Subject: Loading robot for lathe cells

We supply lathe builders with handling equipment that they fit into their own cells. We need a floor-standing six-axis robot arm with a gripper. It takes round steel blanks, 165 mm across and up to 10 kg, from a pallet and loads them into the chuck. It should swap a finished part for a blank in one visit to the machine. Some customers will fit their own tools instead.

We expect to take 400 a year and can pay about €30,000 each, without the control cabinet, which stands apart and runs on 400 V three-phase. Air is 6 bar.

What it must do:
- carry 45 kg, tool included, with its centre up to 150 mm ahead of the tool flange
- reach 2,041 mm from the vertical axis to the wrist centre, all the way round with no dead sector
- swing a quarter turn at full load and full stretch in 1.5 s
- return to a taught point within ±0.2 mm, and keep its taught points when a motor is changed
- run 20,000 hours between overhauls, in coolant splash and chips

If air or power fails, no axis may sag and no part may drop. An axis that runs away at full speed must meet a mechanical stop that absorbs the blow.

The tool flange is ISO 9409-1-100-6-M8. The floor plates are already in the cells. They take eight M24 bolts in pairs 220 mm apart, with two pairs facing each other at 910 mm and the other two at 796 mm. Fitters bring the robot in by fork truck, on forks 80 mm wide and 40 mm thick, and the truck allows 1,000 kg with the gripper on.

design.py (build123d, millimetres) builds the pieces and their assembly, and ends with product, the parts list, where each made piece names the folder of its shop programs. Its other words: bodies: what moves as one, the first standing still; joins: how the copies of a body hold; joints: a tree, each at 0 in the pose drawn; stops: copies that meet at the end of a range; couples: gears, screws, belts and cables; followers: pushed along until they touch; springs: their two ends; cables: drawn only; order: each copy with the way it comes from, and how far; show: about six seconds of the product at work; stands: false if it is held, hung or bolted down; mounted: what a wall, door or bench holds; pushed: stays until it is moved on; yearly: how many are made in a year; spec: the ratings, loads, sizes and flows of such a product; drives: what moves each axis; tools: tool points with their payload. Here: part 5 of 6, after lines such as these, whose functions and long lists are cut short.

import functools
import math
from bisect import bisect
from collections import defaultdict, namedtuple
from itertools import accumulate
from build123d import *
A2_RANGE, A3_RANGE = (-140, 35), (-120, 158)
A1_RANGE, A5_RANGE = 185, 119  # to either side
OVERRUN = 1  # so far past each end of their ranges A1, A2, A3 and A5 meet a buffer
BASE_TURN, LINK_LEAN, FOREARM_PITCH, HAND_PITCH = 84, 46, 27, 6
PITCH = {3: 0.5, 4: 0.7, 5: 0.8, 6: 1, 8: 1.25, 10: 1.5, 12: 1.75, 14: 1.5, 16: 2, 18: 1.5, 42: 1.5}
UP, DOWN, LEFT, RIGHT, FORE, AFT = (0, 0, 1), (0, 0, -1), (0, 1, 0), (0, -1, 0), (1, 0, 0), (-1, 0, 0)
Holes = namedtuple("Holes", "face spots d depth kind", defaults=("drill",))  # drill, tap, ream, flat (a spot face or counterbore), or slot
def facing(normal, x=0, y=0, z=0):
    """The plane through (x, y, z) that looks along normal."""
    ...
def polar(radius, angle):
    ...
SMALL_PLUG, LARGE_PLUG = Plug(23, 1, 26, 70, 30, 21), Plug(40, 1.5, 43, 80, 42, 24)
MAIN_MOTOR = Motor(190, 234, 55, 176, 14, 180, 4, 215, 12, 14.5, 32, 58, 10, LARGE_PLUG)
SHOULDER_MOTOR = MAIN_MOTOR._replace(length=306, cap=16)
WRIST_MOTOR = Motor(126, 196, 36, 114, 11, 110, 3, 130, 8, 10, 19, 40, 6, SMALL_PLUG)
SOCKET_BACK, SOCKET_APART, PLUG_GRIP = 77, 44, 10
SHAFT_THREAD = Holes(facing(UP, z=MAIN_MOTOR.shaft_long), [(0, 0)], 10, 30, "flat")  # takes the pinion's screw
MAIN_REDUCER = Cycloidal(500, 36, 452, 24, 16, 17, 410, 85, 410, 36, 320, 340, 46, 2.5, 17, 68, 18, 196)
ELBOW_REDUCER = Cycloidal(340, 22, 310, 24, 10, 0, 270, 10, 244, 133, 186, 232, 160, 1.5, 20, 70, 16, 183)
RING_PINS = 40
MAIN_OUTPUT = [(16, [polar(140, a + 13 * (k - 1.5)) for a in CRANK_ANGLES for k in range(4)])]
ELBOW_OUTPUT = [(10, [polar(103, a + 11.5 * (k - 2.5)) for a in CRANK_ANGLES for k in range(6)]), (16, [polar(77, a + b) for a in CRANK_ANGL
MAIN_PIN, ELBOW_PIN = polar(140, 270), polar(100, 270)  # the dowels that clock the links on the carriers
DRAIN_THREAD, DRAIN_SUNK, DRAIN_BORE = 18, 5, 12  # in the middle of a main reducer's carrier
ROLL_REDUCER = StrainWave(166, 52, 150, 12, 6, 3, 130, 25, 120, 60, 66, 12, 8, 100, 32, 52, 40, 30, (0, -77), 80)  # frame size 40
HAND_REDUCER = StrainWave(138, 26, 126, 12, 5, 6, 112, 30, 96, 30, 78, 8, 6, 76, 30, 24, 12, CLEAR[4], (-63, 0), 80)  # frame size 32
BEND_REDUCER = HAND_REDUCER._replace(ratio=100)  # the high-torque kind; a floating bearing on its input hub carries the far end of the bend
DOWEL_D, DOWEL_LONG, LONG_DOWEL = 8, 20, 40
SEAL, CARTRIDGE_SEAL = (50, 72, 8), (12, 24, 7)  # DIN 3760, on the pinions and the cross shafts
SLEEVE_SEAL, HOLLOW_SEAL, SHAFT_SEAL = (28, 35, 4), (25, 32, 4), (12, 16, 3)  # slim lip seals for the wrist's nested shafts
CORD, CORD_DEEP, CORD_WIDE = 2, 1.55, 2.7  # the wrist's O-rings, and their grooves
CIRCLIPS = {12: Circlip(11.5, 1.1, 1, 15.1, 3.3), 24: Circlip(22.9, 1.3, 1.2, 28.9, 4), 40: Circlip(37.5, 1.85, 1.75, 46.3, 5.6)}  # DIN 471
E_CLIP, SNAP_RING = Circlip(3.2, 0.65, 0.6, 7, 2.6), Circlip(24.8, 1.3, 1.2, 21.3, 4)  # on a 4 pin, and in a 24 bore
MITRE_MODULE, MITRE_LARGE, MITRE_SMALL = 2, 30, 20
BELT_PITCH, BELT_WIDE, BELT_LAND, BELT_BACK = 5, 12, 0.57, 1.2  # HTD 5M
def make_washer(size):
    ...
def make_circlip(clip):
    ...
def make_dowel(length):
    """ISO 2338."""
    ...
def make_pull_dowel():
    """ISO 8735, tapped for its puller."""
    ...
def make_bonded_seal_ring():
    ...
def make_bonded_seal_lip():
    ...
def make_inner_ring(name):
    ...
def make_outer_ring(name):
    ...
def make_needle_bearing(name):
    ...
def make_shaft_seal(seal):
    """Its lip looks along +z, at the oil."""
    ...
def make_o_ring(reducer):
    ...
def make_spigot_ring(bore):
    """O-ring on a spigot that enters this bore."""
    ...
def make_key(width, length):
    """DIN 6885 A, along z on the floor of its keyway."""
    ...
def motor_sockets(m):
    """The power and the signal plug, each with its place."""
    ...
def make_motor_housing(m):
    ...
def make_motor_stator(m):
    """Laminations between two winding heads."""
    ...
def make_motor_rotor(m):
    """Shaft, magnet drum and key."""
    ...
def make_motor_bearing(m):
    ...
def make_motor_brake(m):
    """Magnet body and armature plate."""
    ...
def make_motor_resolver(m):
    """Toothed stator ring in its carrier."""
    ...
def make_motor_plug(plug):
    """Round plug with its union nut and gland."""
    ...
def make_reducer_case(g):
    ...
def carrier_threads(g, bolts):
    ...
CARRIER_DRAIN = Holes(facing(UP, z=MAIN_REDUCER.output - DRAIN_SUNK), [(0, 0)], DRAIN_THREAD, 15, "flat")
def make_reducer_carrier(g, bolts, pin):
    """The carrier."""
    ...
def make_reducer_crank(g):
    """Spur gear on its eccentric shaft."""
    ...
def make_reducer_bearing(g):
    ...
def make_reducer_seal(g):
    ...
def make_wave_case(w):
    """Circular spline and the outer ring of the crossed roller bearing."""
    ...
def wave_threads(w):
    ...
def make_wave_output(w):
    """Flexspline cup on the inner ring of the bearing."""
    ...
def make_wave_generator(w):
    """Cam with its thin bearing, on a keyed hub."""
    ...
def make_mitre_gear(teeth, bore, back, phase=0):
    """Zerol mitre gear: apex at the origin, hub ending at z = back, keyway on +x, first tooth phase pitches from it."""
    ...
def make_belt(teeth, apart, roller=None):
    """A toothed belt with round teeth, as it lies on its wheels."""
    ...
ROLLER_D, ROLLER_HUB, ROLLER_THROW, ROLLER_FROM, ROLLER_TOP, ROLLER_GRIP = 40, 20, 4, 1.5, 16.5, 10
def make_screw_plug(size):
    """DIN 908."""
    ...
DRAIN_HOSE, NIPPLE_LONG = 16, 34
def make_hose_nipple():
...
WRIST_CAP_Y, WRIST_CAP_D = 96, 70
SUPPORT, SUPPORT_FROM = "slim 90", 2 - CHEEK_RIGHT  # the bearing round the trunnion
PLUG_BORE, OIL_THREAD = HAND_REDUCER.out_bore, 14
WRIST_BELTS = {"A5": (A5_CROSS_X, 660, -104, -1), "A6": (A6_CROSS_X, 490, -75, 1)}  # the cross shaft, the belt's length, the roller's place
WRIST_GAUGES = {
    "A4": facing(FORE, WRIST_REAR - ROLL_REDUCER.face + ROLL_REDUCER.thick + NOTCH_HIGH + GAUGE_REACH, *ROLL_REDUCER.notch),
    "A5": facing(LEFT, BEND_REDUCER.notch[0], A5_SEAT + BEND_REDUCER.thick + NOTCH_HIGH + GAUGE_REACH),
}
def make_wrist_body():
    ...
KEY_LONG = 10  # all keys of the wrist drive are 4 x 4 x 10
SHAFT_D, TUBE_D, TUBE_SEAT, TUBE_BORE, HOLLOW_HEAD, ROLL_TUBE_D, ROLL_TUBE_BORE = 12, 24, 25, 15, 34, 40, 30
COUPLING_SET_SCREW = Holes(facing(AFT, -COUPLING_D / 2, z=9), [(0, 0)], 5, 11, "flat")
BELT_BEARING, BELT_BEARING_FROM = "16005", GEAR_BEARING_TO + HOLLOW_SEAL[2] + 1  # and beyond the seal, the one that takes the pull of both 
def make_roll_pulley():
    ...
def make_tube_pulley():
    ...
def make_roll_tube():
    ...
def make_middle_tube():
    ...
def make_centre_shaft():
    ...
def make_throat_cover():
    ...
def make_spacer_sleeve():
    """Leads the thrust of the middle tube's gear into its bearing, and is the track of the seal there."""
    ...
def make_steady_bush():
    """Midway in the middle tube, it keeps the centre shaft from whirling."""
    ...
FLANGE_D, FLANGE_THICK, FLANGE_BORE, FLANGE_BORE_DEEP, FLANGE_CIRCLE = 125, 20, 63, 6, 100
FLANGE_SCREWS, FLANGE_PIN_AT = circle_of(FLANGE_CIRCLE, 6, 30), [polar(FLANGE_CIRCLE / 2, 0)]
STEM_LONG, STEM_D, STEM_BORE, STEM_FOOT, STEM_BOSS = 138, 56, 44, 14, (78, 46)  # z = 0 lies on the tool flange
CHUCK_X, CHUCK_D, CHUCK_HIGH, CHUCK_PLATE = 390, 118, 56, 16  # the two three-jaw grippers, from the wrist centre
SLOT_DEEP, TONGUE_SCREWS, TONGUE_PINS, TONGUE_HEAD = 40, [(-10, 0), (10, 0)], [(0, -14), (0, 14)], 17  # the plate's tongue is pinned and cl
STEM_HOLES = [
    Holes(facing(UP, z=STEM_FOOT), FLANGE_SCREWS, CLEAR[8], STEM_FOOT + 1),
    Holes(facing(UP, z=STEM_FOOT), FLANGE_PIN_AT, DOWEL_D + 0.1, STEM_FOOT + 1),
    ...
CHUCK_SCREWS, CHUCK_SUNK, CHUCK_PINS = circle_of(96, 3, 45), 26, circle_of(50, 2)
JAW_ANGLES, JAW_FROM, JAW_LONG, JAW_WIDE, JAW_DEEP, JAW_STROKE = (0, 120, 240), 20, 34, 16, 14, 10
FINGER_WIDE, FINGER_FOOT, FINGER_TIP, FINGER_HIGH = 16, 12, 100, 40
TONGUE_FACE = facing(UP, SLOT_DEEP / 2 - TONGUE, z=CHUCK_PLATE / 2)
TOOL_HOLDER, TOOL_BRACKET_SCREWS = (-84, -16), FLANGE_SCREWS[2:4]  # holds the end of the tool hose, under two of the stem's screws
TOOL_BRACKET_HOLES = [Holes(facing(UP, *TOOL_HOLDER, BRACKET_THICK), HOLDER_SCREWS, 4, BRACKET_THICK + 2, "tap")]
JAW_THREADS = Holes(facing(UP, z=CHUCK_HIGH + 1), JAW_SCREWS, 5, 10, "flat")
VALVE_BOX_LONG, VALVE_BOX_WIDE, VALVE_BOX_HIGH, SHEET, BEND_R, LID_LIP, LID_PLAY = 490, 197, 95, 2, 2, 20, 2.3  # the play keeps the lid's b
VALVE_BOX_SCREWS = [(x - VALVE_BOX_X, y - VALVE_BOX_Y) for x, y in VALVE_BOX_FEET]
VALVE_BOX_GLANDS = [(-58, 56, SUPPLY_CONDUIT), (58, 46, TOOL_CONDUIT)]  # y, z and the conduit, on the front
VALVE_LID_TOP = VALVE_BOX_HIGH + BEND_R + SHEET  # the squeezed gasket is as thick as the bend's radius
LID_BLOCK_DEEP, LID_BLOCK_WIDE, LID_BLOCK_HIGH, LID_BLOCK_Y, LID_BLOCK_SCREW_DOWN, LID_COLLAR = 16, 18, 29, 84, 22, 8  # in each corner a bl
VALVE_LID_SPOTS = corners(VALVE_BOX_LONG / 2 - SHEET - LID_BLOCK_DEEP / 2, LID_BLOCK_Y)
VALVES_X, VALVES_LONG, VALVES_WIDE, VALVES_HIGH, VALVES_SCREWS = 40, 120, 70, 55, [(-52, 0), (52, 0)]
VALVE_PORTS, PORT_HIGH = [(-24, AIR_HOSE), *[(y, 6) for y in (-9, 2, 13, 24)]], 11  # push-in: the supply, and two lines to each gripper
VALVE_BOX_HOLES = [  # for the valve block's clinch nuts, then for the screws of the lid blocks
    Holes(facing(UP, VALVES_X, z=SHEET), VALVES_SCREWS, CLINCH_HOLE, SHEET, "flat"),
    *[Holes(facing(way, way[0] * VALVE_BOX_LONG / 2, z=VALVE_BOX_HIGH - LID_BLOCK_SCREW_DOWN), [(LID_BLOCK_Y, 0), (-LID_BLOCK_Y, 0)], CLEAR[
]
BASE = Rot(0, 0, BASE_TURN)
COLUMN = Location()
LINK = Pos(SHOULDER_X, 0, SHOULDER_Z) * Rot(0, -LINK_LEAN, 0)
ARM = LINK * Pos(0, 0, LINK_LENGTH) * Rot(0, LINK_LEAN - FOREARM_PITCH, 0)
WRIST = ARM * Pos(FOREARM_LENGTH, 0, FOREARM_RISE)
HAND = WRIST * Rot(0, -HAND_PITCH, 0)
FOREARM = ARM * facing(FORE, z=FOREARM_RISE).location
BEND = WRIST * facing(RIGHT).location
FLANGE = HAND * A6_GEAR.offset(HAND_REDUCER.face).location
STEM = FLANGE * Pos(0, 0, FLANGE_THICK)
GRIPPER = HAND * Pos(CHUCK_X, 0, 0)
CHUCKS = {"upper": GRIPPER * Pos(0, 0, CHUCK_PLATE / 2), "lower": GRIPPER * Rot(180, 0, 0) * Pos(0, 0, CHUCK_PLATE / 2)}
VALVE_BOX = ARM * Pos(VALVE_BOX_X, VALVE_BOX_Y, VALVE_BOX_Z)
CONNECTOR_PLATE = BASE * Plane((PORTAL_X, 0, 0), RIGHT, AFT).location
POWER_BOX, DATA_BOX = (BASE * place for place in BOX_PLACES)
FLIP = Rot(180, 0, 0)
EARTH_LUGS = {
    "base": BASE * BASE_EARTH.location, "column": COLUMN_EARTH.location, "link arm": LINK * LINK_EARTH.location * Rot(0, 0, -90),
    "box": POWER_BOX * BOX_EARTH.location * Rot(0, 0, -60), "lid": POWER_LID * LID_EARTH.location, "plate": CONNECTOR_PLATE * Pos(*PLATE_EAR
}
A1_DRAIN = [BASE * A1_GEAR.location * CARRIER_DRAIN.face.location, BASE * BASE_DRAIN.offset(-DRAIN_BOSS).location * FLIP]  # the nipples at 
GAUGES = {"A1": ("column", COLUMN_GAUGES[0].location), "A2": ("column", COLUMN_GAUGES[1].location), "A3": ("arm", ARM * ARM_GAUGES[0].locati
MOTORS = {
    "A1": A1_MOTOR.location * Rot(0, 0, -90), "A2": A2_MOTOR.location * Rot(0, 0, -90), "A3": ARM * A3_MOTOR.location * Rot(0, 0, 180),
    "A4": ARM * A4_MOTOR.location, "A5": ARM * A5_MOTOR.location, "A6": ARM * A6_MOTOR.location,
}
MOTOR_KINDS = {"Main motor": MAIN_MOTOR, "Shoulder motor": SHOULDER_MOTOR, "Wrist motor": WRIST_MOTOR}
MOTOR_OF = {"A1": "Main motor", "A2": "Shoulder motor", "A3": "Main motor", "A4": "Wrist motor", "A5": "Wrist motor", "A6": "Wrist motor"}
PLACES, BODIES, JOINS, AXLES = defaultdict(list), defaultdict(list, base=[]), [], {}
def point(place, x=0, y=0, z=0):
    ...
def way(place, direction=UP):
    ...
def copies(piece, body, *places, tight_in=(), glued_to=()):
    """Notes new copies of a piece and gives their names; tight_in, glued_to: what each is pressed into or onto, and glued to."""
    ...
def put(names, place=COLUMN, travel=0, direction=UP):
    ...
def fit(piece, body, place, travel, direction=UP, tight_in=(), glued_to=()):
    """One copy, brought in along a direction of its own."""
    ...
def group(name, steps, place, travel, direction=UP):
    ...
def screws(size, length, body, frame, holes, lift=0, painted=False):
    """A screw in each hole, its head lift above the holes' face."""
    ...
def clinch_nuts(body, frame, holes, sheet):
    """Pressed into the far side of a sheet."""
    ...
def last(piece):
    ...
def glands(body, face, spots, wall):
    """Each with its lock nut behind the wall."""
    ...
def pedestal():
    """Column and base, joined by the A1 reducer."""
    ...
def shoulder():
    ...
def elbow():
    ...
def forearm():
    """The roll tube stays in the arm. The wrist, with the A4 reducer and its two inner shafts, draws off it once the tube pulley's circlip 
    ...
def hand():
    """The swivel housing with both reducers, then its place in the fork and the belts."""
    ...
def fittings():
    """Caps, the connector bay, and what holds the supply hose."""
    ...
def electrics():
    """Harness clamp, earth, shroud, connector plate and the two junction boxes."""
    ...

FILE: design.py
def tooling():
    """Valve box and double gripper."""
    front, lid = VALVE_BOX * facing(FORE, VALVE_BOX_LONG / 2).location, VALVE_BOX * Pos(0, 0, VALVE_LID_TOP) * FLIP
    box = [put(copies("Valve box", "arm", VALVE_BOX)), clinch_nuts("arm", VALVE_BOX, VALVE_BOX_HOLES[0], "Valve box-1")]
    box += [put(copies("Lid block", "arm", *[VALVE_BOX * Rot(0, 0, turn) * Pos(VALVE_BOX_LONG / 2 - SHEET, y, VALVE_BOX_HIGH) for turn in (0, 180) for y in (LID_BLOCK_Y, -LID_BLOCK_Y)]), VALVE_BOX, 40)]
    box += [screws(4, 8, "arm", VALVE_BOX, holes) for holes in VALVE_BOX_HOLES[1:]]
    box += glands("arm", front, [(y, z, CONDUIT_THREADS[conduit], f"Conduit fitting {conduit}") for y, z, conduit in VALVE_BOX_GLANDS], SHEET)
    box += [fit("Valve block", "arm", VALVE_BOX * Pos(VALVES_X, 0, SHEET), 110), screws(4, 25, "arm", VALVE_BOX, VALVE_BOX_HOLES[0], 20)]
    pins = lambda face, spots, seat: put(copies("Long dowel", "flange", *[GRIPPER * face * Pos(*spot, -(CHUCK_PLATE + LONG_DOWEL) / 2) for spot in spots], tight_in=seat), GRIPPER, 60)
    stem = [put(copies("Gripper stem", "flange", STEM)), fit("Gripper plate", "flange", GRIPPER, 50, FORE), pins(TONGUE_FACE.location, TONGUE_PINS, ["Gripper plate-1"]), screws(8, 40, "flange", STEM, STEM_HOLES[3])]
    stem += [pins(Pos(0, 0, CHUCK_PLATE / 2), CHUCK_PINS, ["Gripper plate-1"])]
    bracket, foot = STEM * Pos(0, 0, STEM_FOOT), STEM_HOLES[0]
    steps = [
        *group("valve box", box, VALVE_BOX, 20), screws(8, 16, "arm", VALVE_BOX, Holes(Plane.XY, VALVE_BOX_SCREWS, 8, 0), SHEET),
        *group("valve box lid", [put(copies("Valve box lid", "arm", lid)), fit("Valve lid gasket", "arm", VALVE_BOX * Pos(0, 0, VALVE_BOX_HIGH), 30, DOWN, glued_to=["Valve box lid-1"])], lid, 30, DOWN),
        screws(4, 12, "arm", VALVE_BOX, Holes(facing(UP, z=VALVE_LID_TOP), VALVE_LID_SPOTS, 4, 0)),
        fit("Dowel", "flange", FLANGE * Pos(*FLANGE_PIN_AT[0], FLANGE_THICK - 9), 12, tight_in=["Tool flange-1"]),
        *group("stem", stem, STEM, 20), screws(8, 30, "flange", STEM, foot._replace(spots=[spot for spot in foot.spots if spot not in TOOL_BRACKET_SCREWS])),
        fit("Tool bracket", "flange", bracket, 40, AFT), screws(8, 35, "flange", STEM, foot._replace(spots=TOOL_BRACKET_SCREWS), BRACKET_THICK),
        fit("Tool hose holder", "flange", bracket * TOOL_BRACKET_HOLES[0].face.location, 10), screws(4, 50, "flange", bracket, TOOL_BRACKET_HOLES[0], HOLDER_SIDE),
    ]
    for name, chuck in CHUCKS.items():
        jaws = {f"{name} jaw {k}": chuck * Rot(0, 0, angle) for k, angle in enumerate(JAW_ANGLES, 1)}
        steps += [put(copies("Chuck body", "flange", chuck) + [copies("Chuck jaw", jaw, place)[0] for jaw, place in jaws.items()], chuck, 20)]
        steps += [screws(6, 45, "flange", chuck, Holes(Plane.XY, CHUCK_SCREWS, 6, 0), CHUCK_HIGH - CHUCK_SUNK)]
        for jaw, place in jaws.items():
            AXLES[jaw] = (place, last("Chuck body")[0], BODIES[jaw][0])
            steps += [fit("Finger", jaw, place * JAW_THREADS.face.location * Rot(90, 0, 0), 10, LEFT), screws(5, 20, jaw, place, JAW_THREADS, FINGER_FOOT)]
    return steps


ORDER = [{"group": "pedestal", "steps": pedestal()}, put(["@pedestal"]), *shoulder(), *elbow(), *forearm(), *hand(), *fittings(), *electrics(), *tooling()]

# ---------------------------------------------------------------- parts list
ORANGE, BLACK, STEEL, DARK, ALLOY = "#e8740c paint", "black paint", "steel", "blackened steel", "aluminium"
IRON, CAST_ALLOY, BAR_ALLOY, ACETAL = "ductile iron", "aluminium A356", "aluminium 6061-T6", "acetal (POM)"
SHEET_STEEL, GEAR_STEEL, SHAFT_STEEL, RACE_STEEL = "steel DC01", "case-hardening steel 16MnCr5", "steel C45", "bearing steel 100Cr6"
MADE = {
    (IRON, ORANGE): ["Base frame", "Rotating column"],
    (CAST_ALLOY, ORANGE): ["Link arm", "Arm", "Wrist body", "Side cover", "Swivel housing"],
    (CAST_ALLOY, BLACK): ["Power box", "Data box", "Box lid"],
    (SHEET_STEEL, BLACK): ["Shroud", "Connector plate", "Bay plate", "Hose bracket", "Valve box", "Valve box lid", "Clamp plate", "Tool bracket"],
    (SHEET_STEEL, "zinc steel"): ["Bearing retainer"],
    ("stainless steel 304", STEEL): ["Cartridge shim"],
    ("spring steel", STEEL): ["Gauge spring"],
    ("rubber NBR", "black rubber"): ["Lid gasket", "Cover gasket"],
    ("ABS", "#e8740c plastic"): ["Hub cover"],
    ("ABS", "black plastic"): ["Window cover", "Name plate"],
    (GEAR_STEEL, STEEL): ["Main pinion", "Elbow pinion"],
    (RACE_STEEL, STEEL): ["Middle tube", "Centre shaft", "Bend shaft"],  # needles run on them
    (SHAFT_STEEL, STEEL): ["Roll tube", "Cross shaft", "Hollow shaft", "Trunnion", "Gauge cartridge", "Spacer sleeve"],
    (SHAFT_STEEL, DARK): ["Tool flange", "Finger", "Gauge pin", "Notch pin"],
    (IRON, BLACK): ["Stop dog"],
    (BAR_ALLOY, ALLOY): ["Motor pulley", "Roll pulley", "Tube pulley", "Wrist pulley", "Hollow pulley", "Bearing cartridge", "Lid block"],
    (BAR_ALLOY, ORANGE): ["Hose collar", "Throat cover", "Centring plug"],
    (BAR_ALLOY, "#3a3833 paint"): ["Gripper stem", "Gripper plate"],
    (ACETAL, "black plastic"): ["Harness clamp"],
    ("FR4", "green"): ["Resolver board"],
}
PIECES = {name: {"folder": name.lower().replace(" ", "_"), "material": material, "finish": finish} for (material, finish), names in MADE.items() for name in names}
PIECES["Hub cover"]["flexible"] = True  # it is bowed to pass the link arm's mouth


def placed(name, piece):
    return [(place, piece) for place in PLACES[name]]


def thread(male, d, start, end, pitch=None):
    return {"male": male, "d": d, "pitch": pitch or PITCH.get(d, 1.5), "from": list(start), "to": list(end)}


def tapped(*rows):
    return [thread(False, h.d, point(h.face.location, *spot), point(h.face.location, *spot, -h.depth)) for h in rows for spot in h.spots]


def bought(name, finish, grams, material="steel", threads=()):
    return {"bought": name, "finish": finish, "grams": grams, "material": material, **({"threads": list(threads)} if threads else {})}


def motor_parts(kind, name, grams):
    m = MOTOR_KINDS[kind]
    plugs = [thread(True, plug.thread, point(socket), point(socket, z=PLUG_GRIP), plug.pitch) for plug, socket in motor_sockets(m)]
    parts = [("housing", BLACK, "aluminium", plugs), ("stator", "copper", "steel", ()), ("rotor", STEEL, "steel", tapped(SHAFT_THREAD) if m != WRIST_MOTOR else ()), ("bearing", STEEL, "steel", ()), ("brake", DARK, "steel", ()), ("resolver", "copper", "steel", ())]
    return {f"{kind} {part}": bought(name, finish, g, material, threads) for (part, finish, material, threads), g in zip(parts, grams)}


def cycloidal_parts(kind, name, g, bolts, finish, grams):
    parts = [("case", finish, "steel", ()), ("carrier", finish, "steel", tapped(*carrier_threads(g, bolts), *[CARRIER_DRAIN] * (g == MAIN_REDUCER))), ("crank", STEEL, "steel", ()), ("bearing", STEEL, "steel", ()), ("seal", "black rubber", "rubber FKM", ()), ("O-ring", "black rubber", "rubber NBR", ())]
    return {f"{kind} {part}": bought(name, look, weight, material, threads) for (part, look, material, threads), weight in zip(parts, grams)}


def wave_parts(kind, name, w, grams):
    parts = [("case", ORANGE, ()), ("output", DARK, tapped(wave_threads(w))), ("generator", STEEL, ())]
    return {f"{kind} {part}": bought(name, finish, g, "steel", threads) for (part, finish, threads), g in zip(parts, grams)}


PIECES["Gauge cartridge"]["threads"] = [thread(True, GAUGE_THREAD, (0, 0, -GAUGE_NECK_LONG), (0, 0, -GAUGE_DEEP))]
for name, gauges in (("Rotating column", COLUMN_GAUGES), ("Arm", ARM_GAUGES), ("Wrist body", WRIST_GAUGES.values())):
    PIECES[name]["threads"] = tapped(*[holes for holes in gauge_holes(gauges) if holes.kind == "tap"])
GRIPPER_NAME = "three-jaw centric gripper with its pneumatic cylinder and a spring that keeps the grip without air, size 100, 10 mm a jaw, 1500 N at 6 bar, 900 N by the spring alone"
TENSIONER_NAME = f"eccentric belt tensioner with flanged roller {ROLLER_D} on sealed bearings"
BONDED_NAME = "bonded seal M10, 10.7 x 16 x 1.5, nitrile, 400 bar"
BOUGHT = {
    **motor_parts("Main motor", "AC servo motor 3.8 kW, 12 Nm at 3000 rpm, top speed 3600, with 24 V brake, resolver and thermal protector", (7000, 7000, 5500, 200, 2600, 400)),
    **motor_parts("Shoulder motor", "AC servo motor 6.9 kW, 22 Nm at 3000 rpm, with 24 V brake, resolver and thermal protector", (9000, 11500, 8500, 200, 2600, 400)),
    **motor_parts("Wrist motor", "AC servo motor 1.5 kW, 3.2 Nm at 4500 rpm, with 24 V brake, resolver and thermal protector", (3400, 1600, 2000, 120, 1200, 250)),
    **cycloidal_parts("Main reducer", "cycloidal reducer 161:1, 3100 Nm, with main bearings", MAIN_REDUCER, MAIN_OUTPUT, DARK, (33000, 30000, 2000, 2600, 150, 12)),
    **cycloidal_parts("Elbow reducer", "cycloidal reducer 141:1, 1570 Nm, with main bearings", ELBOW_REDUCER, ELBOW_OUTPUT, ORANGE, (14000, 18000, 1000, 1600, 90, 8)),
    **wave_parts("Roll reducer", "strain wave reducer size 40, 80:1, hollow, sealed and greased, with crossed roller bearing and input bearings", ROLL_REDUCER, (4000, 2800, 800)),
    **wave_parts("Bend reducer", "high-torque strain wave reducer size 32, 100:1, 178 Nm, 433 Nm peak, sealed and greased, with crossed roller bearing and floating input bearing", BEND_REDUCER, (1900, 900, 400)),
    **wave_parts("Hand reducer", "strain wave reducer size 32, 80:1, 118 Nm, 304 Nm peak, sealed and greased, with crossed roller bearing", HAND_REDUCER, (1900, 900, 400)),
    **{f"{ring} ring {name}": {"bought": f"BEARING {name}"} for name in ("6001", "6805", "6901") for ring in ("Inner", "Outer")},
    **{f"{ring} ring {name}": bought(title, STEEL, g) for name, title, pair in (
        ("6908", "ball bearing 61908-2RS, 40 x 62 x 12", (40, 80)), (BELT_BEARING, "ball bearing 16005-2RS C3, 25 x 47 x 8", (20, 40)), (SUPPORT, "sealed thin-section ball bearing 90 x 106 x 8", (45, 80))) for ring, g in zip(("Inner", "Outer"), pair)},
    "Needle bearing 24": bought("needle bearing NK 24/16", STEEL, 32),
    "Needle bearing 12": bought("needle bearing HK1210", STEEL, 5),
    "Shaft seal": bought("shaft seal DIN 3760 A 50 x 72 x 8", "black rubber", 25, "rubber FKM"),
    **{f"Shaft seal {d}x{seat}": bought(f"shaft seal {d} x {seat} x {wide}", "black rubber", g, "rubber FKM") for (d, seat, wide), g in ((CARTRIDGE_SEAL, 3), (SLEEVE_SEAL, 2), (HOLLOW_SEAL, 2), (SHAFT_SEAL, 0.5))},
    **{f"O-ring {bore}": bought(f"O-ring {bore - 2 * CORD} x {CORD}", "black rubber", 0.8, "rubber NBR") for bore in (CARTRIDGE_D, THROAT_D)},
    **{f"Circlip {d}": bought(f"shaft circlip DIN 471 {d} x {clip.thick}", DARK, g, "spring steel") | {"flexible": True} for (d, clip), g in zip(CIRCLIPS.items(), (0.5, 1.8, 6))},
    "Snap ring": bought("snap ring SB 24 for a bore", DARK, 1, "spring steel") | {"flexible": True},
    "E-clip": {"bought": "DIN6799 3.2", "flexible": True},
    "Key": bought("key DIN 6885 A 4 x 4 x 10", STEEL, 1),
    "Tube gear": bought("hardened and ground Zerol mitre gear, module 2, 30 teeth, bore 25", STEEL, 155),
    "Large gear": bought("hardened and ground Zerol mitre gear, module 2, 30 teeth, bore 12", STEEL, 205),
    "Small gear": bought("hardened and ground Zerol mitre gear, module 2, 20 teeth, bore 12", STEEL, 75),
    "Coupling": bought("bellows coupling 40 x 47, bores 19 and 12, 15 Nm", ALLOY, 120, "aluminium", tapped(COUPLING_SET_SCREW)),
    **{name: bought(f"toothed belt HTD {length}-5M-{BELT_WIDE}", "black rubber", 25, "rubber CR") for name, length in (
        ("A4 motor belt", BELT_PITCH * ARM_PULLEY_TEETH + 2 * LEFT_MOTOR_Y), ("A5 motor belt", BELT_PITCH * ARM_PULLEY_TEETH + 2 * LOWER_MOTOR_DROP), *[(f"{axis} wrist belt", belt[1]) for axis, belt in WRIST_BELTS.items()])},
    "Tensioner arm": bought(TENSIONER_NAME, STEEL, 35),
    "Tensioner roller": bought(TENSIONER_NAME, ALLOY, 45, "aluminium"),
    "Steady bush": bought("sintered bronze bush 12 x 15 x 16", "bronze", 7, "sintered bronze"),
    "Bonded seal ring": bought(BONDED_NAME, "zinc steel", 0.9),
    "Bonded seal lip": bought(BONDED_NAME, "black rubber", 0.1, "rubber NBR"),
    "Cable insert": bought(f"slit cable insert {HOSE_BORE} x {BUNDLE_D} x {INSERT_LONG}", "black rubber", 25, "rubber EPDM"),
    "Grommet": bought(f"slit grommet {SUPPLY_CONDUIT} x {GROMMET_HOLE}", "black rubber", 10, "rubber EPDM"),
    **{f"{box} cable entry": bought(f"round cable entry plate {BOX_WINDOW} with {len(entries)} membrane grommets, IP54, with strain relief", "black rubber", 45, "TPE") for box, entries in (("Power", POWER_ENTRIES), ("Data", DATA_ENTRIES))},
    "Blanking plug": bought("blanking plug 14 for a cable gland", "grey plastic", 3, "PA6"),
    "Earth lug": bought("bare ring terminal 6 mm2, M6", "tin", 2, "copper"),
    **{name: bought(f"M{plug.thread} round plug, keyed, {amps} A", "nickel", g, "brass", [thread(False, plug.thread, (0, 0, 0), (0, 0, PLUG_GRIP + 1), plug.pitch)]) for name, plug, amps, g in (("Motor plug", SMALL_PLUG, 28, 110), ("Large motor plug", LARGE_PLUG, 70, 380))},
    **{name: bought(f"polyurethane buffer {b.d} x {b.high}, M{b.stud}", "black rubber", g, "TPU", [thread(True, b.stud, (0, 0, 0), (0, 0, -b.stud_long))]) for name, b, g in (("Buffer", SHOULDER_BUFFER, 250), ("Elbow buffer", ELBOW_BUFFER, 90), ("Wrist buffer", WRIST_BUFFER, 14))},
    "Trailing stop": bought(f"polyurethane buffer {TRAILER_D} x {TRAILER_LONG} between two steel plates", "black rubber", 590, "TPU"),
    **{name: bought(f"screw plug DIN 908 M{d} x 1.5, pre-coated with thread sealant", ORANGE, g, threads=[thread(True, d, (0, 0, 0), (0, 0, -12))]) for name, d, g in (("Oil plug", DRAIN_THREAD, 33), ("Small oil plug", OIL_THREAD, 18))},
    "Hose nipple": bought("hose nipple, thread 18 x 1.5, for push-on hose 12", "brass", 50, "brass", [thread(True, DRAIN_THREAD, (0, 0, 0), (0, 0, -12))]),
    "Wrist cap": bought(f"end cap {WRIST_CAP_D} x 8", "black rubber", 30, "rubber NBR"),
    "Arm cap": bought(f"end cap {BELT_CAP_D} x 8", "black rubber", 25, "rubber NBR"),
    "Conduit elbow": bought("conduit elbow M42 x 1.5, 45 degrees", ORANGE, 125, "aluminium", [thread(True, PIPE_D, (0, 0, 0), (0, 0, -PIPE_IN))]),
    **{name: bought(f"conduit holder {d}", "grey plastic", 50, "PA6") for name, d in (("Hose holder", SUPPLY_CONDUIT), ("Tool hose holder", TOOL_CONDUIT))},
    **{f"Conduit fitting {d}": bought(f"conduit gland {d}, thread {size} x 1.5", "black plastic", d, "PA6", [thread(True, size, (0, 0, 0), (0, 0, -GLAND_THREAD))]) for d, size in CONDUIT_THREADS.items()},
    "Motor socket": bought("heavy rectangular connector size 24B, bulkhead housing, modules of 4 x 70 A, 8 x 40 A, 8 x 16 A and 12 x 10 A, and earth", "grey paint", 480, "aluminium"),
    "Bay socket": bought("heavy rectangular connector size 16B with hood, 16 x 16 A, for 24 V signals", "grey paint", 480, "aluminium"),
    "Air elbow": bought(f"bulkhead elbow M20, push-in for {AIR_HOSE} hose at both ends, 10 bar", "nickel", 250, "brass", [thread(True, 20, (0, 0, 0), (0, 0, -GLAND_THREAD))]),
    **{f"Gland M{d}": bought(f"cable gland EN 62444, thread {d} x 1.5", "nickel", g, "brass", [thread(True, d, (0, 0, 0), (0, 0, -GLAND_THREAD))]) for d, g in ((20, 45), (25, 70))},
    **{f"Lock nut M{d}": bought(f"gland lock nut, thread {d} x 1.5", "nickel", g, "brass", [thread(False, d, (0, 0, 0), (0, 0, LOCK_NUT_THICK))]) for d, g in ((20, 7), (25, 11), (32, 18))},
    "Standoff": bought("hexagon standoff 30 long, male and female", "brass", 6, "brass", [thread(True, 3, (0, 0, 0), (0, 0, -BOX_WALL)), thread(False, 3, (0, 0, BOARD_STANDOFF), (0, 0, BOARD_STANDOFF - 9))]),
    "Valve block": bought("valve block, two 5/2 double-solenoid valves that keep their place without power, 24 V 2 W, with inlet check valve and pressure switch", ALLOY, 850, "aluminium"),
    "Valve lid gasket": bought("closed-cell NBR foam gasket, 3 thick, self-adhesive, cut to shape", "black rubber", 10, "rubber NBR"),
    "Chuck body": bought(GRIPPER_NAME, "#8d8872 paint", 1700, "aluminium"),
    "Chuck jaw": bought(GRIPPER_NAME, DARK, 75, threads=tapped(JAW_THREADS)),
    **{name: {"bought": f"ISO2338 {DOWEL_D}x{length}"} for name, length in (("Dowel", DOWEL_LONG), ("Long dowel", LONG_DOWEL))},
    "Nut M6": {"bought": "ISO4032 M6"},
    "Pull dowel": bought("dowel pin with internal thread ISO 8735, 8 x 20", STEEL, 6),
    "Clinch nut": {"bought": "CLINCH M4"},
    "Set screw": {"bought": "ISO4026 M5x8"},
    **{name: {"bought": f"{standard} {name.split()[1]}", **({"finish": ORANGE} if "painted" in name else {})} for kind, standard in (("Screw", "ISO4762"), ("Washer", "ISO7089")) for name in PLACES if name.startswith(kind)},
}


# ---------------------------------------------------------------- joints and drives
def hinge(name, on, place, direction=UP, moves=None, **more):
    return {"name": name, "type": "hinge", "on": on, "moves": moves or name, "at": point(place), "axis": way(place, direction), **more}


def follows(follower, drive, between, **more):
    return {"follows": follower, "drive": drive, "between": between, **more}


LINK_ANGLE = -90 - LINK_LEAN
ELBOW_ANGLE = -LINK_ANGLE - FOREARM_PITCH
ZEROED_AT = {"A1": BASE_TURN, "A2": 0, "A3": 90 - ELBOW_ANGLE, "A4": 0, "A5": HAND_PITCH}  # where each gauge pin stands over its notch

JOINTS = [
    hinge("A1", "base", COLUMN * Pos(0, 0, A1_SEAT), moves="column", range=[BASE_TURN - A1_RANGE, BASE_TURN + A1_RANGE]),
    hinge("trailing stop", "base", COLUMN * Pos(0, 0, CHANNEL_FLOOR), range=[-TRAILER_TRAVEL, TRAILER_TRAVEL], lifts_off=True),  # it rests in its channel
    hinge("A2", "column", LINK * Pos(0, A2_SEAT, 0), LEFT, "link arm", range=[end - LINK_ANGLE for end in A2_RANGE]),
    hinge("A3", "link arm", ARM * Pos(0, A3_SEAT, 0), LEFT, "arm", range=[end - ELBOW_ANGLE for end in A3_RANGE], after={"A2": LINK_LEAN}),  # its whole range needs the link arm upright
    # A4 and A6 have the bare robot's range; with this gripper's hose the controller keeps them to about half of it
    hinge("A4", "arm", FOREARM * Pos(0, 0, NOSE_X), moves="wrist", range=[-350, 350]),
    hinge("A5", "wrist", WRIST, LEFT, "swivel", range=[HAND_PITCH - A5_RANGE, HAND_PITCH + A5_RANGE]),
    hinge("A6", "swivel", FLANGE, moves="flange", range=[-350, 350]),
    *[hinge(name, AXLES[name][1], AXLES[name][0]) for name in AXLES if "crank" in name],
    # The A6 rotor and the A5 tube turn in the arm; they are hinged on the wrist so that they turn along with A4
    *[hinge(f"{axis} rotor", body, MOTORS[axis]) for axis, body in (("A1", "column"), ("A2", "column"), ("A3", "arm"), ("A4", "arm"), ("A5", "arm"), ("A6", "wrist"))],
    hinge("A4 input", "arm", FOREARM), hinge("A5 tube", "wrist", FOREARM),
    hinge("A5 cross shaft", "wrist", BEND * Pos(A5_CROSS_X, 0, 0)), hinge("A6 cross shaft", "wrist", BEND * Pos(A6_CROSS_X, 0, 0)),
    hinge("A5 input", "wrist", BEND), hinge("A6 hollow shaft", "swivel", BEND), hinge("A6 input", "swivel", FLANGE),
    *[hinge(name, "wrist", AXLES[name][0]) for name in AXLES if "roller" in name],
    *[{"name": name, "type": "slide", "on": "flange", "moves": name, "at": point(AXLES[name][0], JAW_FROM, 0, CHUCK_HIGH), "axis": way(AXLES[name][0], FORE), "range": [0, JAW_STROKE]} for name in AXLES if "jaw" in name],
    *[{"name": f"{axis} gauge", "type": "slide", "on": body, "moves": f"{axis} gauge", "at": point(place), "axis": way(place, DOWN), "range": [0, PIN_TRAVEL], **({"after": {axis: ZEROED_AT[axis]}} if ZEROED_AT[axis] else {})} for axis, (body, place) in GAUGES.items()],
]
STOPS = [{"joint": f"{axis} gauge", "at": at, "between": [AXLES[f"{axis} gauge"][k], AXLES[f"{axis} gauge"][0]]} for axis in GAUGES for at, k in ((0, 3), (PIN_TRAVEL, 2))]
STOPS += [{"joint": "trailing stop", "at": side * TRAILER_TRAVEL, "between": ["Trailing stop-1", "Base frame-1"]} for side in (1, -1)]
SPRINGS = [{"copy": AXLES[f"{axis} gauge"][1], "from": [body, point(place, z=SPRING_SEAT)], "to": [f"{axis} gauge", point(place, z=PIN_HEAD_Z)]} for axis, (body, place) in GAUGES.items()]
COUPLES = [
    *[follows(f"{axis} crank {k}", axis, list(AXLES[f"{axis} crank {k}"][2:]), ratio=-RING_PINS * sense, unit=True) for axis, sense in (("A1", 1), ("A2", -1), ("A3", 1)) for k in (1, 2, 3)],
    *[follows(f"{axis} rotor", f"{axis} crank 1", [pinion, AXLES[f"{axis} crank 1"][2]], ratio=-(1 + RING_PINS * g.planet / g.sun) / RING_PINS, planet=True)
      for axis, pinion, g in (("A1", "Main pinion-1", MAIN_REDUCER), ("A2", "Main pinion-2", MAIN_REDUCER), ("A3", "Elbow pinion-1", ELBOW_REDUCER))],
    follows("A4 input", "A4", ["Roll reducer generator-1", "Roll reducer output-1"], ratio=-ROLL_REDUCER.ratio, unit=True),
    follows("A4 rotor", "A4 input", ["Motor pulley-2", "Roll pulley-1"], belt="A4 motor belt-1"),
    follows("A5 input", "A5", ["Bend reducer generator-1", "Bend reducer case-1"], ratio=-BEND_REDUCER.ratio - 1, unit=True),
    follows("A5 cross shaft", "A5 input", ["Wrist pulley-1", "Wrist pulley-3"], belt="A5 wrist belt-1"),
    follows("A5 tube", "A5 cross shaft", ["Tube gear-1", "Large gear-2"], ratio=1),
    follows("A5 rotor", "A5 tube", ["Motor pulley-1", "Tube pulley-1"], belt="A5 motor belt-1"),
    follows("A6 input", "A6", ["Hand reducer generator-1", "Hand reducer output-1"], ratio=-HAND_REDUCER.ratio, unit=True),
    follows("A6 hollow shaft", "A6 input", ["Tube gear-2", "Large gear-1"], ratio=-1),
    # The A6 belt also makes up for each turn of A5, which the controller adds
    follows("A6 cross shaft", "A6 hollow shaft", ["Wrist pulley-2", "Hollow pulley-1"], belt="A6 wrist belt-1"),
    follows("A6 rotor", "A6 cross shaft", ["Small gear-1", "Small gear-2"], ratio=-1),
    follows("A6 roller", "A6 cross shaft", ["Tensioner roller-1", "Wrist pulley-2"], belt="A6 wrist belt-1", crossed=True),
    follows("A5 roller", "A5 cross shaft", ["Tensioner roller-2", "Wrist pulley-1"], belt="A5 wrist belt-1", crossed=True),
]
LOAD_CENTRE = 150  # the rated load's, beyond the flange
DRIVES = [
    *[{"joint": axis, "by": AXLES[axis], "rated": rated, "peak": peak, "speed": speed, "brake": True, **({"with": "A4"} if axis in ("A5", "A6") else {})}
      for axis, rated, peak, speed in (("A1", 1650, 4000, 128), ("A2", 3000, 6500, 102), ("A3", 1400, 2200, 128), ("A4", 200, 400, 260), ("A5", 178, 400, 245), ("A6", 118, 220, 322))],
    # One piston moves the three jaws of a gripper together; each is listed with a third of its force
    *[{"joint": name, "by": list(AXLES[name][1:]), "rated": 500, "peak": 600, "speed": 60} for name in AXLES if "jaw" in name],
]


# ---------------------------------------------------------------- cables and hoses
def spots(body, frame, *rows):
    """Points of a route: (x, y, z), or with the heading there, (x, y, z, heading)."""
    return [(body, Vector(point(frame, *row[:3])), Vector(way(frame, row[3])) if row[3:] else None) for row in rows]


def headed(route):
    """Where no heading is given, the cable runs on smoothly."""
    steps = [(b[1] - a[1]).normalized() for a, b in zip(route, route[1:])]
    return [(body, at, (heading or before + after).normalized()) for (body, at, heading), before, after in zip(route, steps[:1] + steps, steps + steps[-1:])]


def core(route, radius, angle):
    """One cable of a bundle, beside the bundle's middle."""
    out, side = [], headed(route)[0][2].cross(Vector(UP))
    for body, at, heading in headed(route):
        side = (side - heading * side.dot(heading)).normalized()
        out.append((body, at + side * polar(radius, angle)[0] + heading.cross(side) * polar(radius, angle)[1], heading))
    return out


def cable(d, route, finish="black rubber"):
    return {"d": d, "finish": finish, "through": [[body, [round(v, 2) for v in at], [round(v, 4) for v in heading]] for body, at, heading in headed(route)]}


def trough(lane):
    """The loop round the pedestal: through the base's clamp and out along the floor, up, and back to the clamp under the column."""
    radius, low, high = LANES[lane], TROUGH_TOP + TUBE_OUTSIDE / 2, HANGER_Z - TUBE_OUTSIDE / 2
    on_circle = lambda angle, z, sense: (*polar(radius, angle), z, (*polar(sense, angle + 90), 0))
    upper = (BASE_TURN + A1_RANGE + OVERRUN) / 2 + LOOP_SPARE  # the bend rolls half as far as A1 turns
    lower = (HANGER_ANGLE + upper - BASE_TURN - CLAMP_ANGLE) % 360
    floor = spots("base", BASE, *[on_circle(CLAMP_ANGLE + a, low, 1) for a in (-38, -4, lower / 3, 2 * lower / 3, lower)], (*polar(radius, CLAMP_ANGLE + lower + math.degrees((high - low) / 2 / radius)), (low + high) / 2, UP))
    return floor + spots("column", COLUMN, *[on_circle(HANGER_ANGLE + a, high, -1) for a in (upper, 3 * upper / 4, upper / 2, upper / 4, -2)])


def hose_end(body, place, heading):
    """Inside a collar, on the cable insert, and at the collar's mouth."""
    return spots(body, place, *[(0, 0, z, heading) for z in (INSERT_LONG, COLLAR_HIGH)[::heading[2]]])


LOWER_SHELF, UPPER_SHELF = (LINK * shelf.location for shelf, *_ in SHELVES)
LOWER_LOOP = hose_end("column", COLUMN_COLLAR.location, UP) + spots("column", COLUMN, (228, -312, 618)) + spots("link arm", LINK, (-110, -404, -44), (-20, -362, 38)) + hose_end("link arm", LOWER_SHELF, DOWN)
UPPER_LOOP = hose_end("link arm", UPPER_SHELF, UP) + spots("link arm", LINK, (-26, -384, 745), (4, -378, 840)) + spots("arm", ARM, (66, -364, 96), (162, -286, 110)) + hose_end("arm", ARM * SNOUT.location, DOWN)
LINK_ROUTE = [*trough("arm"), *spots("column", COLUMN_COLLAR.location, (0, 0, -85, UP)), *LOWER_LOOP, *spots("link arm", LOWER_SHELF, (0, 0, -30, DOWN))]
ARM_ROUTE = [
    *LINK_ROUTE, *spots("link arm", UPPER_SHELF, (0, 0, -30, UP)), *UPPER_LOOP,
    *spots("arm", ARM * SNOUT.location, (0, 0, -70, DOWN)), *spots("arm", ARM, (304, 4, 72)),
    *spots("arm", ARM * PIPE.location, (0, 0, -62, UP), (0, 0, 0, UP)), *spots("arm", ARM * PIPE.location * PIPE_SLEEVE, (0, 0, 0, UP), (0, 0, PIPE_RUN - 4, UP)),
]
COLUMN_TRUNK = [*trough("column"), *spots("column", COLUMN, (*polar(286, -84), 420), (*polar(290, -120), 440))]
COLUMN_ROUTE = [*COLUMN_TRUNK, *spots("column", COLUMN, (-296, -70, 540, UP), (-262, -24, 640), (-190, 0, 668, FORE), (-146, 0, 668, FORE))]
MOTOR_LEADS = {  # the last stretch of the power and the signal cable, from the harness to the plug
    "A1": ([(-94, 74, 645), (-77, 103, 652)], [(-105, 50, 635), (-102, 97, 657)]),
    "A2": ([(-114, 23, 669), (-86, 108, 646), (15, 124, 667), (34, 220, 658), (116, 254, 632), (298, 200, 680)], [(-100, 61, 682), (-53, 128, 655), (14, 116, 653), (47, 175, 670), (120, 250, 653), (299, 200, 693)]),
    "A3": ([(-199, 184, -1), (-216, 120, -3), (-149, 99, 21)], [(-160, 196, 16), (-190, 160, -22), (-153, 126, -22)]),
    "A4": ([(-154, 167, 48)], [(-156, 168, 56)]),
    "A5": ([(-164, 112, 36)], [(-164, 112, 16)]),
    "A6": ([(-169, 129, 48), (-233, 96, 109), (-228, 102, 196), (-213, 57, 219)], [(-173, 143, 47), (-241, 88, 108), (-234, 98, 204), (-200, 44, 239)]),
}


def through_entry(box, x, y):
    """Behind the power box the cables swing aside, out of the way of the loop's bend."""
    return spots("base", box * Pos(BOX_WINDOW_X + x, y, 0), (0, 0, BOX_WALL + ENTRY_RIM, DOWN), (0, 0, -12, DOWN), (-44, 8, -60, (-3, 2, -1)) if box is POWER_BOX else (-20, 0, -64))


def socket_contact(y, z=0):
    return spots("base", POWER_BOX * BOX_SIDE.location, (y, z, -INSERT_BACK, DOWN))


def motor_cable(axis, plug):
    """From the junction box to one of a motor's two plugs: 0 power and brake, 1 resolver and winding thermistor."""
    number = int(axis[1]) - 1
    module, z = {"A1": (2, 0), "A2": (0.5, 0), "A3": (3, 0), "A4": (4, -10), "A5": (4, 0), "A6": (4, 10)}[axis]
    start = spots("base", DATA_BOX, (*BOARD_SOCKETS[number], BOX_WALL + BOARD_STANDOFF, DOWN)) if plug else socket_contact((module - 2.5) * MODULE_WIDE, z)
    start += through_entry((POWER_BOX, DATA_BOX)[plug], *list((POWER_ENTRIES, DATA_ENTRIES)[plug])[number]) + spots("base", BASE, (-300 - 12 * (number % 2), -6 - 36 * plug - 12 * (number // 2), 240, DOWN))
    if number < 2:
        trunk = core(COLUMN_ROUTE, 10, 51 * (2 * number + plug))
    else:
        lane = 118 + 11 * {"A5": 0, "A6": 2, "A4": 4, "A3": 6}[axis] + 11 * plug  # side by side, between the A3 motor and the belt case
        trunk = core(ARM_ROUTE, 12, 45 * (2 * number + plug)) + spots("arm", ARM, (40, (lane + 118) / 2, 110), (-44, lane, 106), (-92, lane, 84))
    (kind, socket), body = motor_sockets(MOTOR_KINDS[MOTOR_OF[axis]])[plug], "column" if number < 2 else "arm"
    between = spots(body, COLUMN if number < 2 else ARM, *MOTOR_LEADS[axis][plug])
    return cable(7 if plug else 11 if number < 3 else 9, start + trunk + between + spots(body, MOTORS[axis] * socket, (0, 0, kind.long, DOWN)))


def earth_lead(start, between, lug, body="base"):
    return cable(5, start + between + spots(body, EARTH_LUGS[lug], (EARTH_LUG_LONG, 0, BARREL_D / 2, AFT)), "#9cb82b plastic")


def from_socket(k):
    """From the earth contact of the power box's socket, out through the k-th of the entry's three small grommets."""
    return socket_contact(EARTH_CONTACT, 5 * (k - 1)) + through_entry(POWER_BOX, *ENTRIES[6 + k])


def from_lug(lug):
    return spots("base", EARTH_LUGS[lug], (EARTH_LUG_LONG, 0, BARREL_D / 2, FORE))


def box_gland(k, z):
    return spots("arm", VALVE_BOX, (VALVE_BOX_LONG / 2 + z, *VALVE_BOX_GLANDS[k][:2], FORE if k else AFT))


EARTH_CONTACT = len(SIZE_24B.modules) * MODULE_WIDE / 2 + 2
HOLDER, HOSE_END = BRACKET.location * Pos(HOLDER_X, 0, BRACKET_THICK + HOLDER_SIDE / 2), STEM * Pos(*TOOL_HOLDER, STEM_FOOT + BRACKET_THICK + HOLDER_SIDE / 2)
SUPPLY_ROUTE = [
    *spots("column", HOLDER, (0, -40, 0, LEFT), (0, 20, 0, LEFT)), *spots("column", COLUMN, (262, -440, 546), (412, -470, 550), (522, -460, 618)),
    *spots("link arm", LINK, (14, -440, -214), (70, -410, -110), (76, -378, 10), *[(*supply, shelf.origin.Z + z, UP) for shelf, deep, supply in SHELVES for z in (-20, 20)], (18, -340, 722), (26, -330, 840)),
    *spots("arm", ARM, (52, -328, 122), (192, -264, 162), (346, -186, 238), (356, -92, 286)), *box_gland(0, CONDUIT_NOSE), *box_gland(0, CONDUIT_STOP),
]
TOOL_HOSE = [
    *box_gland(1, CONDUIT_STOP), *box_gland(1, CONDUIT_NOSE), *spots("arm", ARM, (326, 116, 226), (298, 138, 100), (322, 116, -56), (432, 70, -160), (612, 14, -146), (806, -44, -50)),
    *spots("flange", HAND, (150, -84, -130)), *spots("flange", HOSE_END, (0, -24, 0, LEFT), (0, 16, 0, LEFT)),
]
BAY_FACE_PLACE = BAY.location * Pos(0, 0, PLATE_THICK)
VALVE_PORT, ELBOW_FLOOR = VALVES_X + VALVES_LONG / 2, PUSH_IN - GLAND_THREAD
# Supply: the control cabinet (three-phase 400 V, 7.3 kVA, left out) holds the six servo drives, the 24 V supply and the two-channel stop circuit,
#   which cuts the drives and lets all brakes fall. Its motor cable plugs into the socket of the power box, its data cable enters the data box.
# 560 V link, from the drives: A1 and A3 8 A (32 A peak), A2 14 A (48 A peak) over 4 x 2.5 mm2 (11 mm cables) and 70 A plugs; A4 to A6 3 A (12 A peak) over 4 x 1 mm2 (9 mm cables) and 28 A plugs.
#   In the socket A2 has three 70 A contacts, A1 and A3 six of 40 A, and A4 to A6 the eight of 16 A and one of 40 A.
# Earth: the fourth core earths each motor, and by their bare flanges the arm; base, column, link arm, power box, its lid and the connector plate have leads of their own, 6 mm2. The cabinet holds the fuses.
# 24 V, 6 A, from the cabinet's brake output: six brakes, 1 A each at most, over the socket's twelve 10 A contacts and a screened pair in each motor's power cable.
# 24 V, 0.5 A, over the data cable: the resolver board, which has a tracking converter for each resolver and reads the winding thermistors, over 4 x 2 x 0.25 mm2 (7 mm cables).
# 24 V, 0.3 A, and air at 6 bar, from the connector plate by way of the bay plate, whose socket carries the spare cores: the two valves, whose four air lines work the grippers,
#   and the pressure switch, which stops the robot below 4 bar.
CABLES = [
    *[motor_cable(axis, plug) for axis in MOTORS for plug in (0, 1)],
    cable(12, spots("base", DATA_BOX * BOX_SIDE.location, (0, 0, GLAND_NOSE, DOWN), (0, 0, -GLAND_THREAD, DOWN)) + spots("base", DATA_BOX, (BOARD_DATA_X, 0, BOX_WALL + BOARD_STANDOFF + 12, AFT))),
    earth_lead(from_socket(0), spots("base", BASE, (-290, -4, 250, DOWN), (-270, 40, 140)), "base"),
    earth_lead(from_socket(1), spots("base", BASE, (-326, -6, 240, DOWN)) + core(COLUMN_ROUTE, 10, 204)[:-3] + spots("column", COLUMN, (-218, -88, 660)), "column", "column"),
    earth_lead(from_socket(2), spots("base", BASE, (-326, -18, 240, DOWN)) + LINK_ROUTE + spots("link arm", LINK, (-14, -220, 290), (0, -166, 345)), "link arm", "link arm"),
    earth_lead(socket_contact(EARTH_CONTACT, 10), spots("base", POWER_BOX, (46, 18, 42)), "box"),
    earth_lead(socket_contact(-EARTH_CONTACT), spots("base", POWER_BOX, (20, -50, 70), (-10, -10, 80), (46, 8, 88)), "lid"),
    earth_lead(from_lug("base"), spots("base", BASE, (-290, 20, 140), (-330, -80, 160)), "plate"),
    *[cable(8, [*spots("base", CONNECTOR_PLATE * Pos(*start, PLATE_THICK), (0, 0, ELBOW_FLOOR, DOWN), (0, 0, -34, DOWN)), *core(COLUMN_TRUNK, 10, turn), *spots("column", COLUMN, (-330, -110 + side, 540, UP)),
                *spots("column", BAY_FACE_PLACE, (*end, -40, UP), (*end, z, UP))], f"{colour} plastic")
      for start, end, z, turn, side, colour in ((PLATE_ELBOW, BAY_ELBOW, ELBOW_FLOOR, 255, 0, "blue"), (PLATE_GLAND, BAY_SOCKET, -INSERT_BACK, 306, 12, "grey"))],
    cable(8, spots("column", BAY_FACE_PLACE, (BAY_SOCKET[0], BAY_SOCKET[1] + 24, -INSERT_BACK, DOWN), ((BAY_SOCKET[0] + BAY_GLAND[0]) / 2, BAY_GLAND[1] - 10, -60), (*BAY_GLAND, -GLAND_THREAD, UP), (*BAY_GLAND, 40, UP))
          + spots("column", COLUMN, (-236, -292, 620), (-170, -322, 574), (-23, -338, 566)) + core(SUPPLY_ROUTE + box_gland(0, -20), 4.2, 0) + spots("arm", VALVE_BOX, (VALVES_X + 40, -21, VALVES_HIGH - 2, AFT))),
    cable(AIR_HOSE, spots("column", BAY_FACE_PLACE * Pos(*BAY_ELBOW) * Rot(0, 0, 200), (ELBOW_TAIL - PUSH_IN, 0, ELBOW_HIGH, FORE), (ELBOW_TAIL, 0, ELBOW_HIGH, FORE)) + spots("column", COLUMN, (-446, -262, 566), (-350, -304, 552), (-160, -330, 552), (-23, -340, 556))
          + core(SUPPLY_ROUTE + box_gland(0, -20), 4.2, 180) + spots("arm", VALVE_BOX, (VALVE_PORT, VALVE_PORTS[0][0], SHEET + PORT_HIGH, AFT)), "grey plastic"),
    *[cable(6, spots("arm", VALVE_BOX, (VALVE_PORT, VALVE_PORTS[k + 1][0], SHEET + PORT_HIGH, FORE)) + core(box_gland(1, -20) + TOOL_HOSE, 5, 90 * k) + spots("flange", HAND, (240, -76 + 10 * (k % 2), 44 + 8 * (k // 2)), (290, -56 + 8 * (k % 2), side * (30 + 14 * (k % 2))))
            + spots("flange", GRIPPER * Rot(0, 0, 200 + 14 * (k % 2)), (CHUCK_D / 2, 0, side * 26, AFT))) for k, side in enumerate((1, 1, -1, -1))],
    cable(DRAIN_HOSE, spots("base", A1_DRAIN[0], (0, 0, 8, UP), (0, 0, 120, UP)) + spots("base", BASE, (*polar(70, 20), 110), (*polar(190, 20), 74)) + spots("base", A1_DRAIN[1], (0, 0, 60, DOWN), (0, 0, 8, DOWN))),
    *[cable(TUBE_OUTSIDE, trough(lane)[1:]) for lane in LANES],  # protective hoses
    cable(HOSE_D, LOWER_LOOP),
    cable(HOSE_D, UPPER_LOOP),
    cable(SUPPLY_CONDUIT, SUPPLY_ROUTE),
    cable(TOOL_CONDUIT, TOOL_HOSE),
]


def grip(chuck, stroke):
    return {f"{chuck} jaw {k}": stroke for k in (1, 2, 3)}


if __name__ == "__main__":
    assembly = Compound(children=[
        *[place * piece for place, piece in placed("Rotating column", make_column())],  # Rotating column
        *[place * piece for place, piece in placed("Oil plug", make_screw_plug(DRAIN_THREAD))],  # Oil plug
        *[place * piece for place, piece in placed("Cable insert", make_cable_insert())],  # Cable insert
        *[place * piece for place, piece in placed("Hose collar", make_hose_collar())],  # Hose collar
        *[place * piece for place, piece in placed("Earth lug", make_earth_lug())],  # Earth lug
        *[place * piece for place, piece in placed("Harness clamp", make_harness_clamp())],  # Harness clamp
        *[place * piece for place, piece in placed("Clamp plate", make_clamp_plate())],  # Clamp plate
        *[place * piece for place, piece in placed("Buffer", make_buffer(SHOULDER_BUFFER))],  # Buffer
        *[place * piece for place, piece in placed("Main reducer case", make_reducer_case(MAIN_REDUCER))],  # Main reducer case
        *[place * piece for place, piece in placed("Main reducer carrier", make_reducer_carrier(MAIN_REDUCER, MAIN_OUTPUT, MAIN_PIN))],  # Main reducer carrier
        *[place * piece for place, piece in placed("Main reducer bearing", make_reducer_bearing(MAIN_REDUCER))],  # Main reducer bearing
        *[place * piece for place, piece in placed("Main reducer seal", make_reducer_seal(MAIN_REDUCER))],  # Main reducer seal
        *[place * piece for place, piece in placed("Main reducer O-ring", make_o_ring(MAIN_REDUCER))],  # Main reducer O-ring
        *[place * piece for place, piece in placed("Main reducer crank", make_reducer_crank(MAIN_REDUCER))],  # Main reducer crank
        *[place * piece for place, piece in placed("Stop dog", make_stop_dog())],  # Stop dog
        *[place * piece for place, piece in placed("Dowel", make_dowel(DOWEL_LONG))],  # Dowel
        *[place * piece for place, piece in placed("Hose nipple", make_hose_nipple())],  # Hose nipple
        *[place * piece for place, piece in placed("Base frame", make_base_frame())],  # Base frame
        *[place * piece for place, piece in placed("Notch pin", make_notch_pin())],  # Notch pin
        *[place * piece for place, piece in placed("Trailing stop", make_trailing_stop())],  # Trailing stop
        *[place * piece for place, piece in placed("Gauge cartridge", make_gauge_cartridge())],  # Gauge cartridge
        *[place * piece for place, piece in placed("Gauge spring", make_gauge_spring())],  # Gauge spring
        *[place * piece for place, piece in placed("Gauge pin", make_gauge_pin())],  # Gauge pin
        *[place * piece for place, piece in placed("E-clip", make_circlip(E_CLIP))],  # E-clip
        *[place * piece for place, piece in placed("Shaft seal", make_shaft_seal(SEAL))],  # Shaft seal
        *[place * piece for place, piece in placed("Main motor housing", make_motor_housing(MAIN_MOTOR))],  # Main motor housing
        *[place * piece for place, piece in placed("Main motor stator", make_motor_stator(MAIN_MOTOR))],  # Main motor stator
        *[place * piece for place, piece in placed("Main motor bearing", make_motor_bearing(MAIN_MOTOR))],  # Main motor bearing
        *[place * piece for place, piece in placed("Main motor brake", make_motor_brake(MAIN_MOTOR))],  # Main motor brake
        *[place * piece for place, piece in placed("Main motor resolver", make_motor_resolver(MAIN_MOTOR))],  # Main motor resolver
        *[place * piece for place, piece in placed("Main motor rotor", make_motor_rotor(MAIN_MOTOR))],  # Main motor rotor
        *[place * piece for place, piece in placed("Main pinion", make_main_pinion())],  # Main pinion
        *[place * piece for place, piece in placed("Bonded seal ring", make_bonded_seal_ring())],  # Bonded seal ring
        *[place * piece for place, piece in placed("Bonded seal lip", make_bonded_seal_lip())],  # Bonded seal lip
        *[place * piece for place, piece in placed("Large motor plug", make_motor_plug(LARGE_PLUG))],  # Large motor plug
        *[place * piece for place, piece in placed("Motor plug", make_motor_plug(SMALL_PLUG))],  # Motor plug
        *[place * piece for place, piece in placed("Shoulder motor housing", make_motor_housing(SHOULDER_MOTOR))],  # Shoulder motor housing
        *[place * piece for place, piece in placed("Shoulder motor stator", make_motor_stator(SHOULDER_MOTOR))],  # Shoulder motor stator
        *[place * piece for place, piece in placed("Shoulder motor bearing", make_motor_bearing(SHOULDER_MOTOR))],  # Shoulder motor bearing
        *[place * piece for place, piece in placed("Shoulder motor brake", make_motor_brake(SHOULDER_MOTOR))],  # Shoulder motor brake
        *[place * piece for place, piece in placed("Shoulder motor resolver", make_motor_resolver(SHOULDER_MOTOR))],  # Shoulder motor resolver
        *[place * piece for place, piece in placed("Shoulder motor rotor", make_motor_rotor(SHOULDER_MOTOR))],  # Shoulder motor rotor
        *[place * piece for place, piece in placed("Link arm", make_link_arm())],  # Link arm

        *[place * piece for place, piece in placed("Elbow buffer", make_buffer(ELBOW_BUFFER))],  # Elbow buffer
        *[place * piece for place, piece in placed("Grommet", make_grommet())],  # Grommet
        *[place * piece for place, piece in placed("Washer M16", make_washer(16))],  # Washer M16
        *[place * piece for place, piece in placed("Hub cover", make_hub_cover())],  # Hub cover
        *[place * piece for place, piece in placed("Window cover", make_window_cover())],  # Window cover
        *[place * piece for place, piece in placed("Name plate", make_name_plate())],  # Name plate
        *[place * piece for place, piece in placed("Arm", make_arm())],  # Arm
        *[place * piece for place, piece in placed("Small oil plug", make_screw_plug(OIL_THREAD))],  # Small oil plug
        *[place * piece for place, piece in placed("Elbow reducer case", make_reducer_case(ELBOW_REDUCER))],  # Elbow reducer case
        *[place * piece for place, piece in placed("Elbow reducer carrier", make_reducer_carrier(ELBOW_REDUCER, ELBOW_OUTPUT, ELBOW_PIN))],  # Elbow reducer carrier
        *[place * piece for place, piece in placed("Elbow reducer bearing", make_reducer_bearing(ELBOW_REDUCER))],  # Elbow reducer bearing
        *[place * piece for place, piece in placed("Elbow reducer seal", make_reducer_seal(ELBOW_REDUCER))],  # Elbow reducer seal
        *[place * piece for place, piece in placed("Elbow reducer O-ring", make_o_ring(ELBOW_REDUCER))],  # Elbow reducer O-ring
        *[place * piece for place, piece in placed("Elbow reducer crank", make_reducer_crank(ELBOW_REDUCER))],  # Elbow reducer crank
        *[place * piece for place, piece in placed("Washer M10 painted", make_washer(10))],  # Washer M10 painted
        *[place * piece for place, piece in placed("Washer M16 painted", make_washer(16))],  # Washer M16 painted
        *[place * piece for place, piece in placed("Elbow pinion", make_elbow_pinion())],  # Elbow pinion
        *[place * piece for place, piece in placed("Outer ring 6908", make_outer_ring("6908"))],  # Outer ring 6908
        *[place * piece for place, piece in placed("Inner ring 6908", make_inner_ring("6908"))],  # Inner ring 6908
        *[place * piece for place, piece in placed("Bearing retainer", make_bearing_retainer())],  # Bearing retainer
        *[place * piece for place, piece in placed("Roll tube", make_roll_tube())],  # Roll tube
        *[place * piece for place, piece in placed("Needle bearing 24", make_needle_bearing("NK24/16"))],  # Needle bearing 24
        *[place * piece for place, piece in placed("Key", make_key(4, KEY_LONG))],  # Key
        *[place * piece for place, piece in placed("Roll pulley", make_roll_pulley())],  # Roll pulley
        *[place * piece for place, piece in placed("Circlip 40", make_circlip(CIRCLIPS[40]))],  # Circlip 40
        *[place * piece for place, piece in placed("Roll reducer case", make_wave_case(ROLL_REDUCER))],  # Roll reducer case
        *[place * piece for place, piece in placed("Roll reducer output", make_wave_output(ROLL_REDUCER))],  # Roll reducer output
        *[place * piece for place, piece in placed("Roll reducer generator", make_wave_generator(ROLL_REDUCER))],  # Roll reducer generator
        *[place * piece for place, piece in placed("Pull dowel", make_pull_dowel())],  # Pull dowel
        *[place * piece for place, piece in placed("Wrist body", make_wrist_body())],  # Wrist body
        *[place * piece for place, piece in placed("Shaft seal 28x35", make_shaft_seal(SLEEVE_SEAL))],  # Shaft seal 28x35
        *[place * piece for place, piece in placed("Outer ring 6805", make_outer_ring("6805"))],  # Outer ring 6805
        *[place * piece for place, piece in placed("Inner ring 6805", make_inner_ring("6805"))],  # Inner ring 6805
        *[place * piece for place, piece in placed("Wrist buffer", make_buffer(WRIST_BUFFER))],  # Wrist buffer
        *[place * piece for place, piece in placed("Middle tube", make_middle_tube())],  # Middle tube
        *[place * piece for place, piece in placed("Steady bush", make_steady_bush())],  # Steady bush
        *[place * piece for place, piece in placed("Needle bearing 12", make_needle_bearing("HK1210"))],  # Needle bearing 12
        *[place * piece for place, piece in placed("Shaft seal 12x16", make_shaft_seal(SHAFT_SEAL))],  # Shaft seal 12x16
        *[place * piece for place, piece in placed("Spacer sleeve", make_spacer_sleeve())],  # Spacer sleeve
        *[place * piece for place, piece in placed("Tube gear", make_mitre_gear(MITRE_LARGE, TUBE_SEAT, TUBE_GEAR_BACK, 0.5))],  # Tube gear
        *[place * piece for place, piece in placed("Circlip 24", make_circlip(CIRCLIPS[24]))],  # Circlip 24
        *[place * piece for place, piece in placed("Tube pulley", make_tube_pulley())],  # Tube pulley
        *[place * piece for place, piece in placed("Centre shaft", make_centre_shaft())],  # Centre shaft
        *[place * piece for place, piece in placed("Small gear", make_mitre_gear(MITRE_SMALL, SHAFT_D, A6_CROSS_BACK))],  # Small gear
        *[place * piece for place, piece in placed("Throat cover", make_throat_cover())],  # Throat cover
        *[place * piece for place, piece in placed("O-ring 78", make_spigot_ring(THROAT_D))],  # O-ring 78
        *[place * piece for place, piece in placed("Outer ring 6901", make_outer_ring("6901"))],  # Outer ring 6901
        *[place * piece for place, piece in placed("Inner ring 6901", make_inner_ring("6901"))],  # Inner ring 6901
        *[place * piece for place, piece in placed("A5 motor belt", make_belt(ARM_PULLEY_TEETH, LOWER_MOTOR_DROP))],  # A5 motor belt
        *[place * piece for place, piece in placed("Wrist motor housing", make_motor_housing(WRIST_MOTOR))],  # Wrist motor housing
        *[place * piece for place, piece in placed("Wrist motor stator", make_motor_stator(WRIST_MOTOR))],  # Wrist motor stator
        *[place * piece for place, piece in placed("Wrist motor bearing", make_motor_bearing(WRIST_MOTOR))],  # Wrist motor bearing
        *[place * piece for place, piece in placed("Wrist motor brake", make_motor_brake(WRIST_MOTOR))],  # Wrist motor brake
        *[place * piece for place, piece in placed("Wrist motor resolver", make_motor_resolver(WRIST_MOTOR))],  # Wrist motor resolver
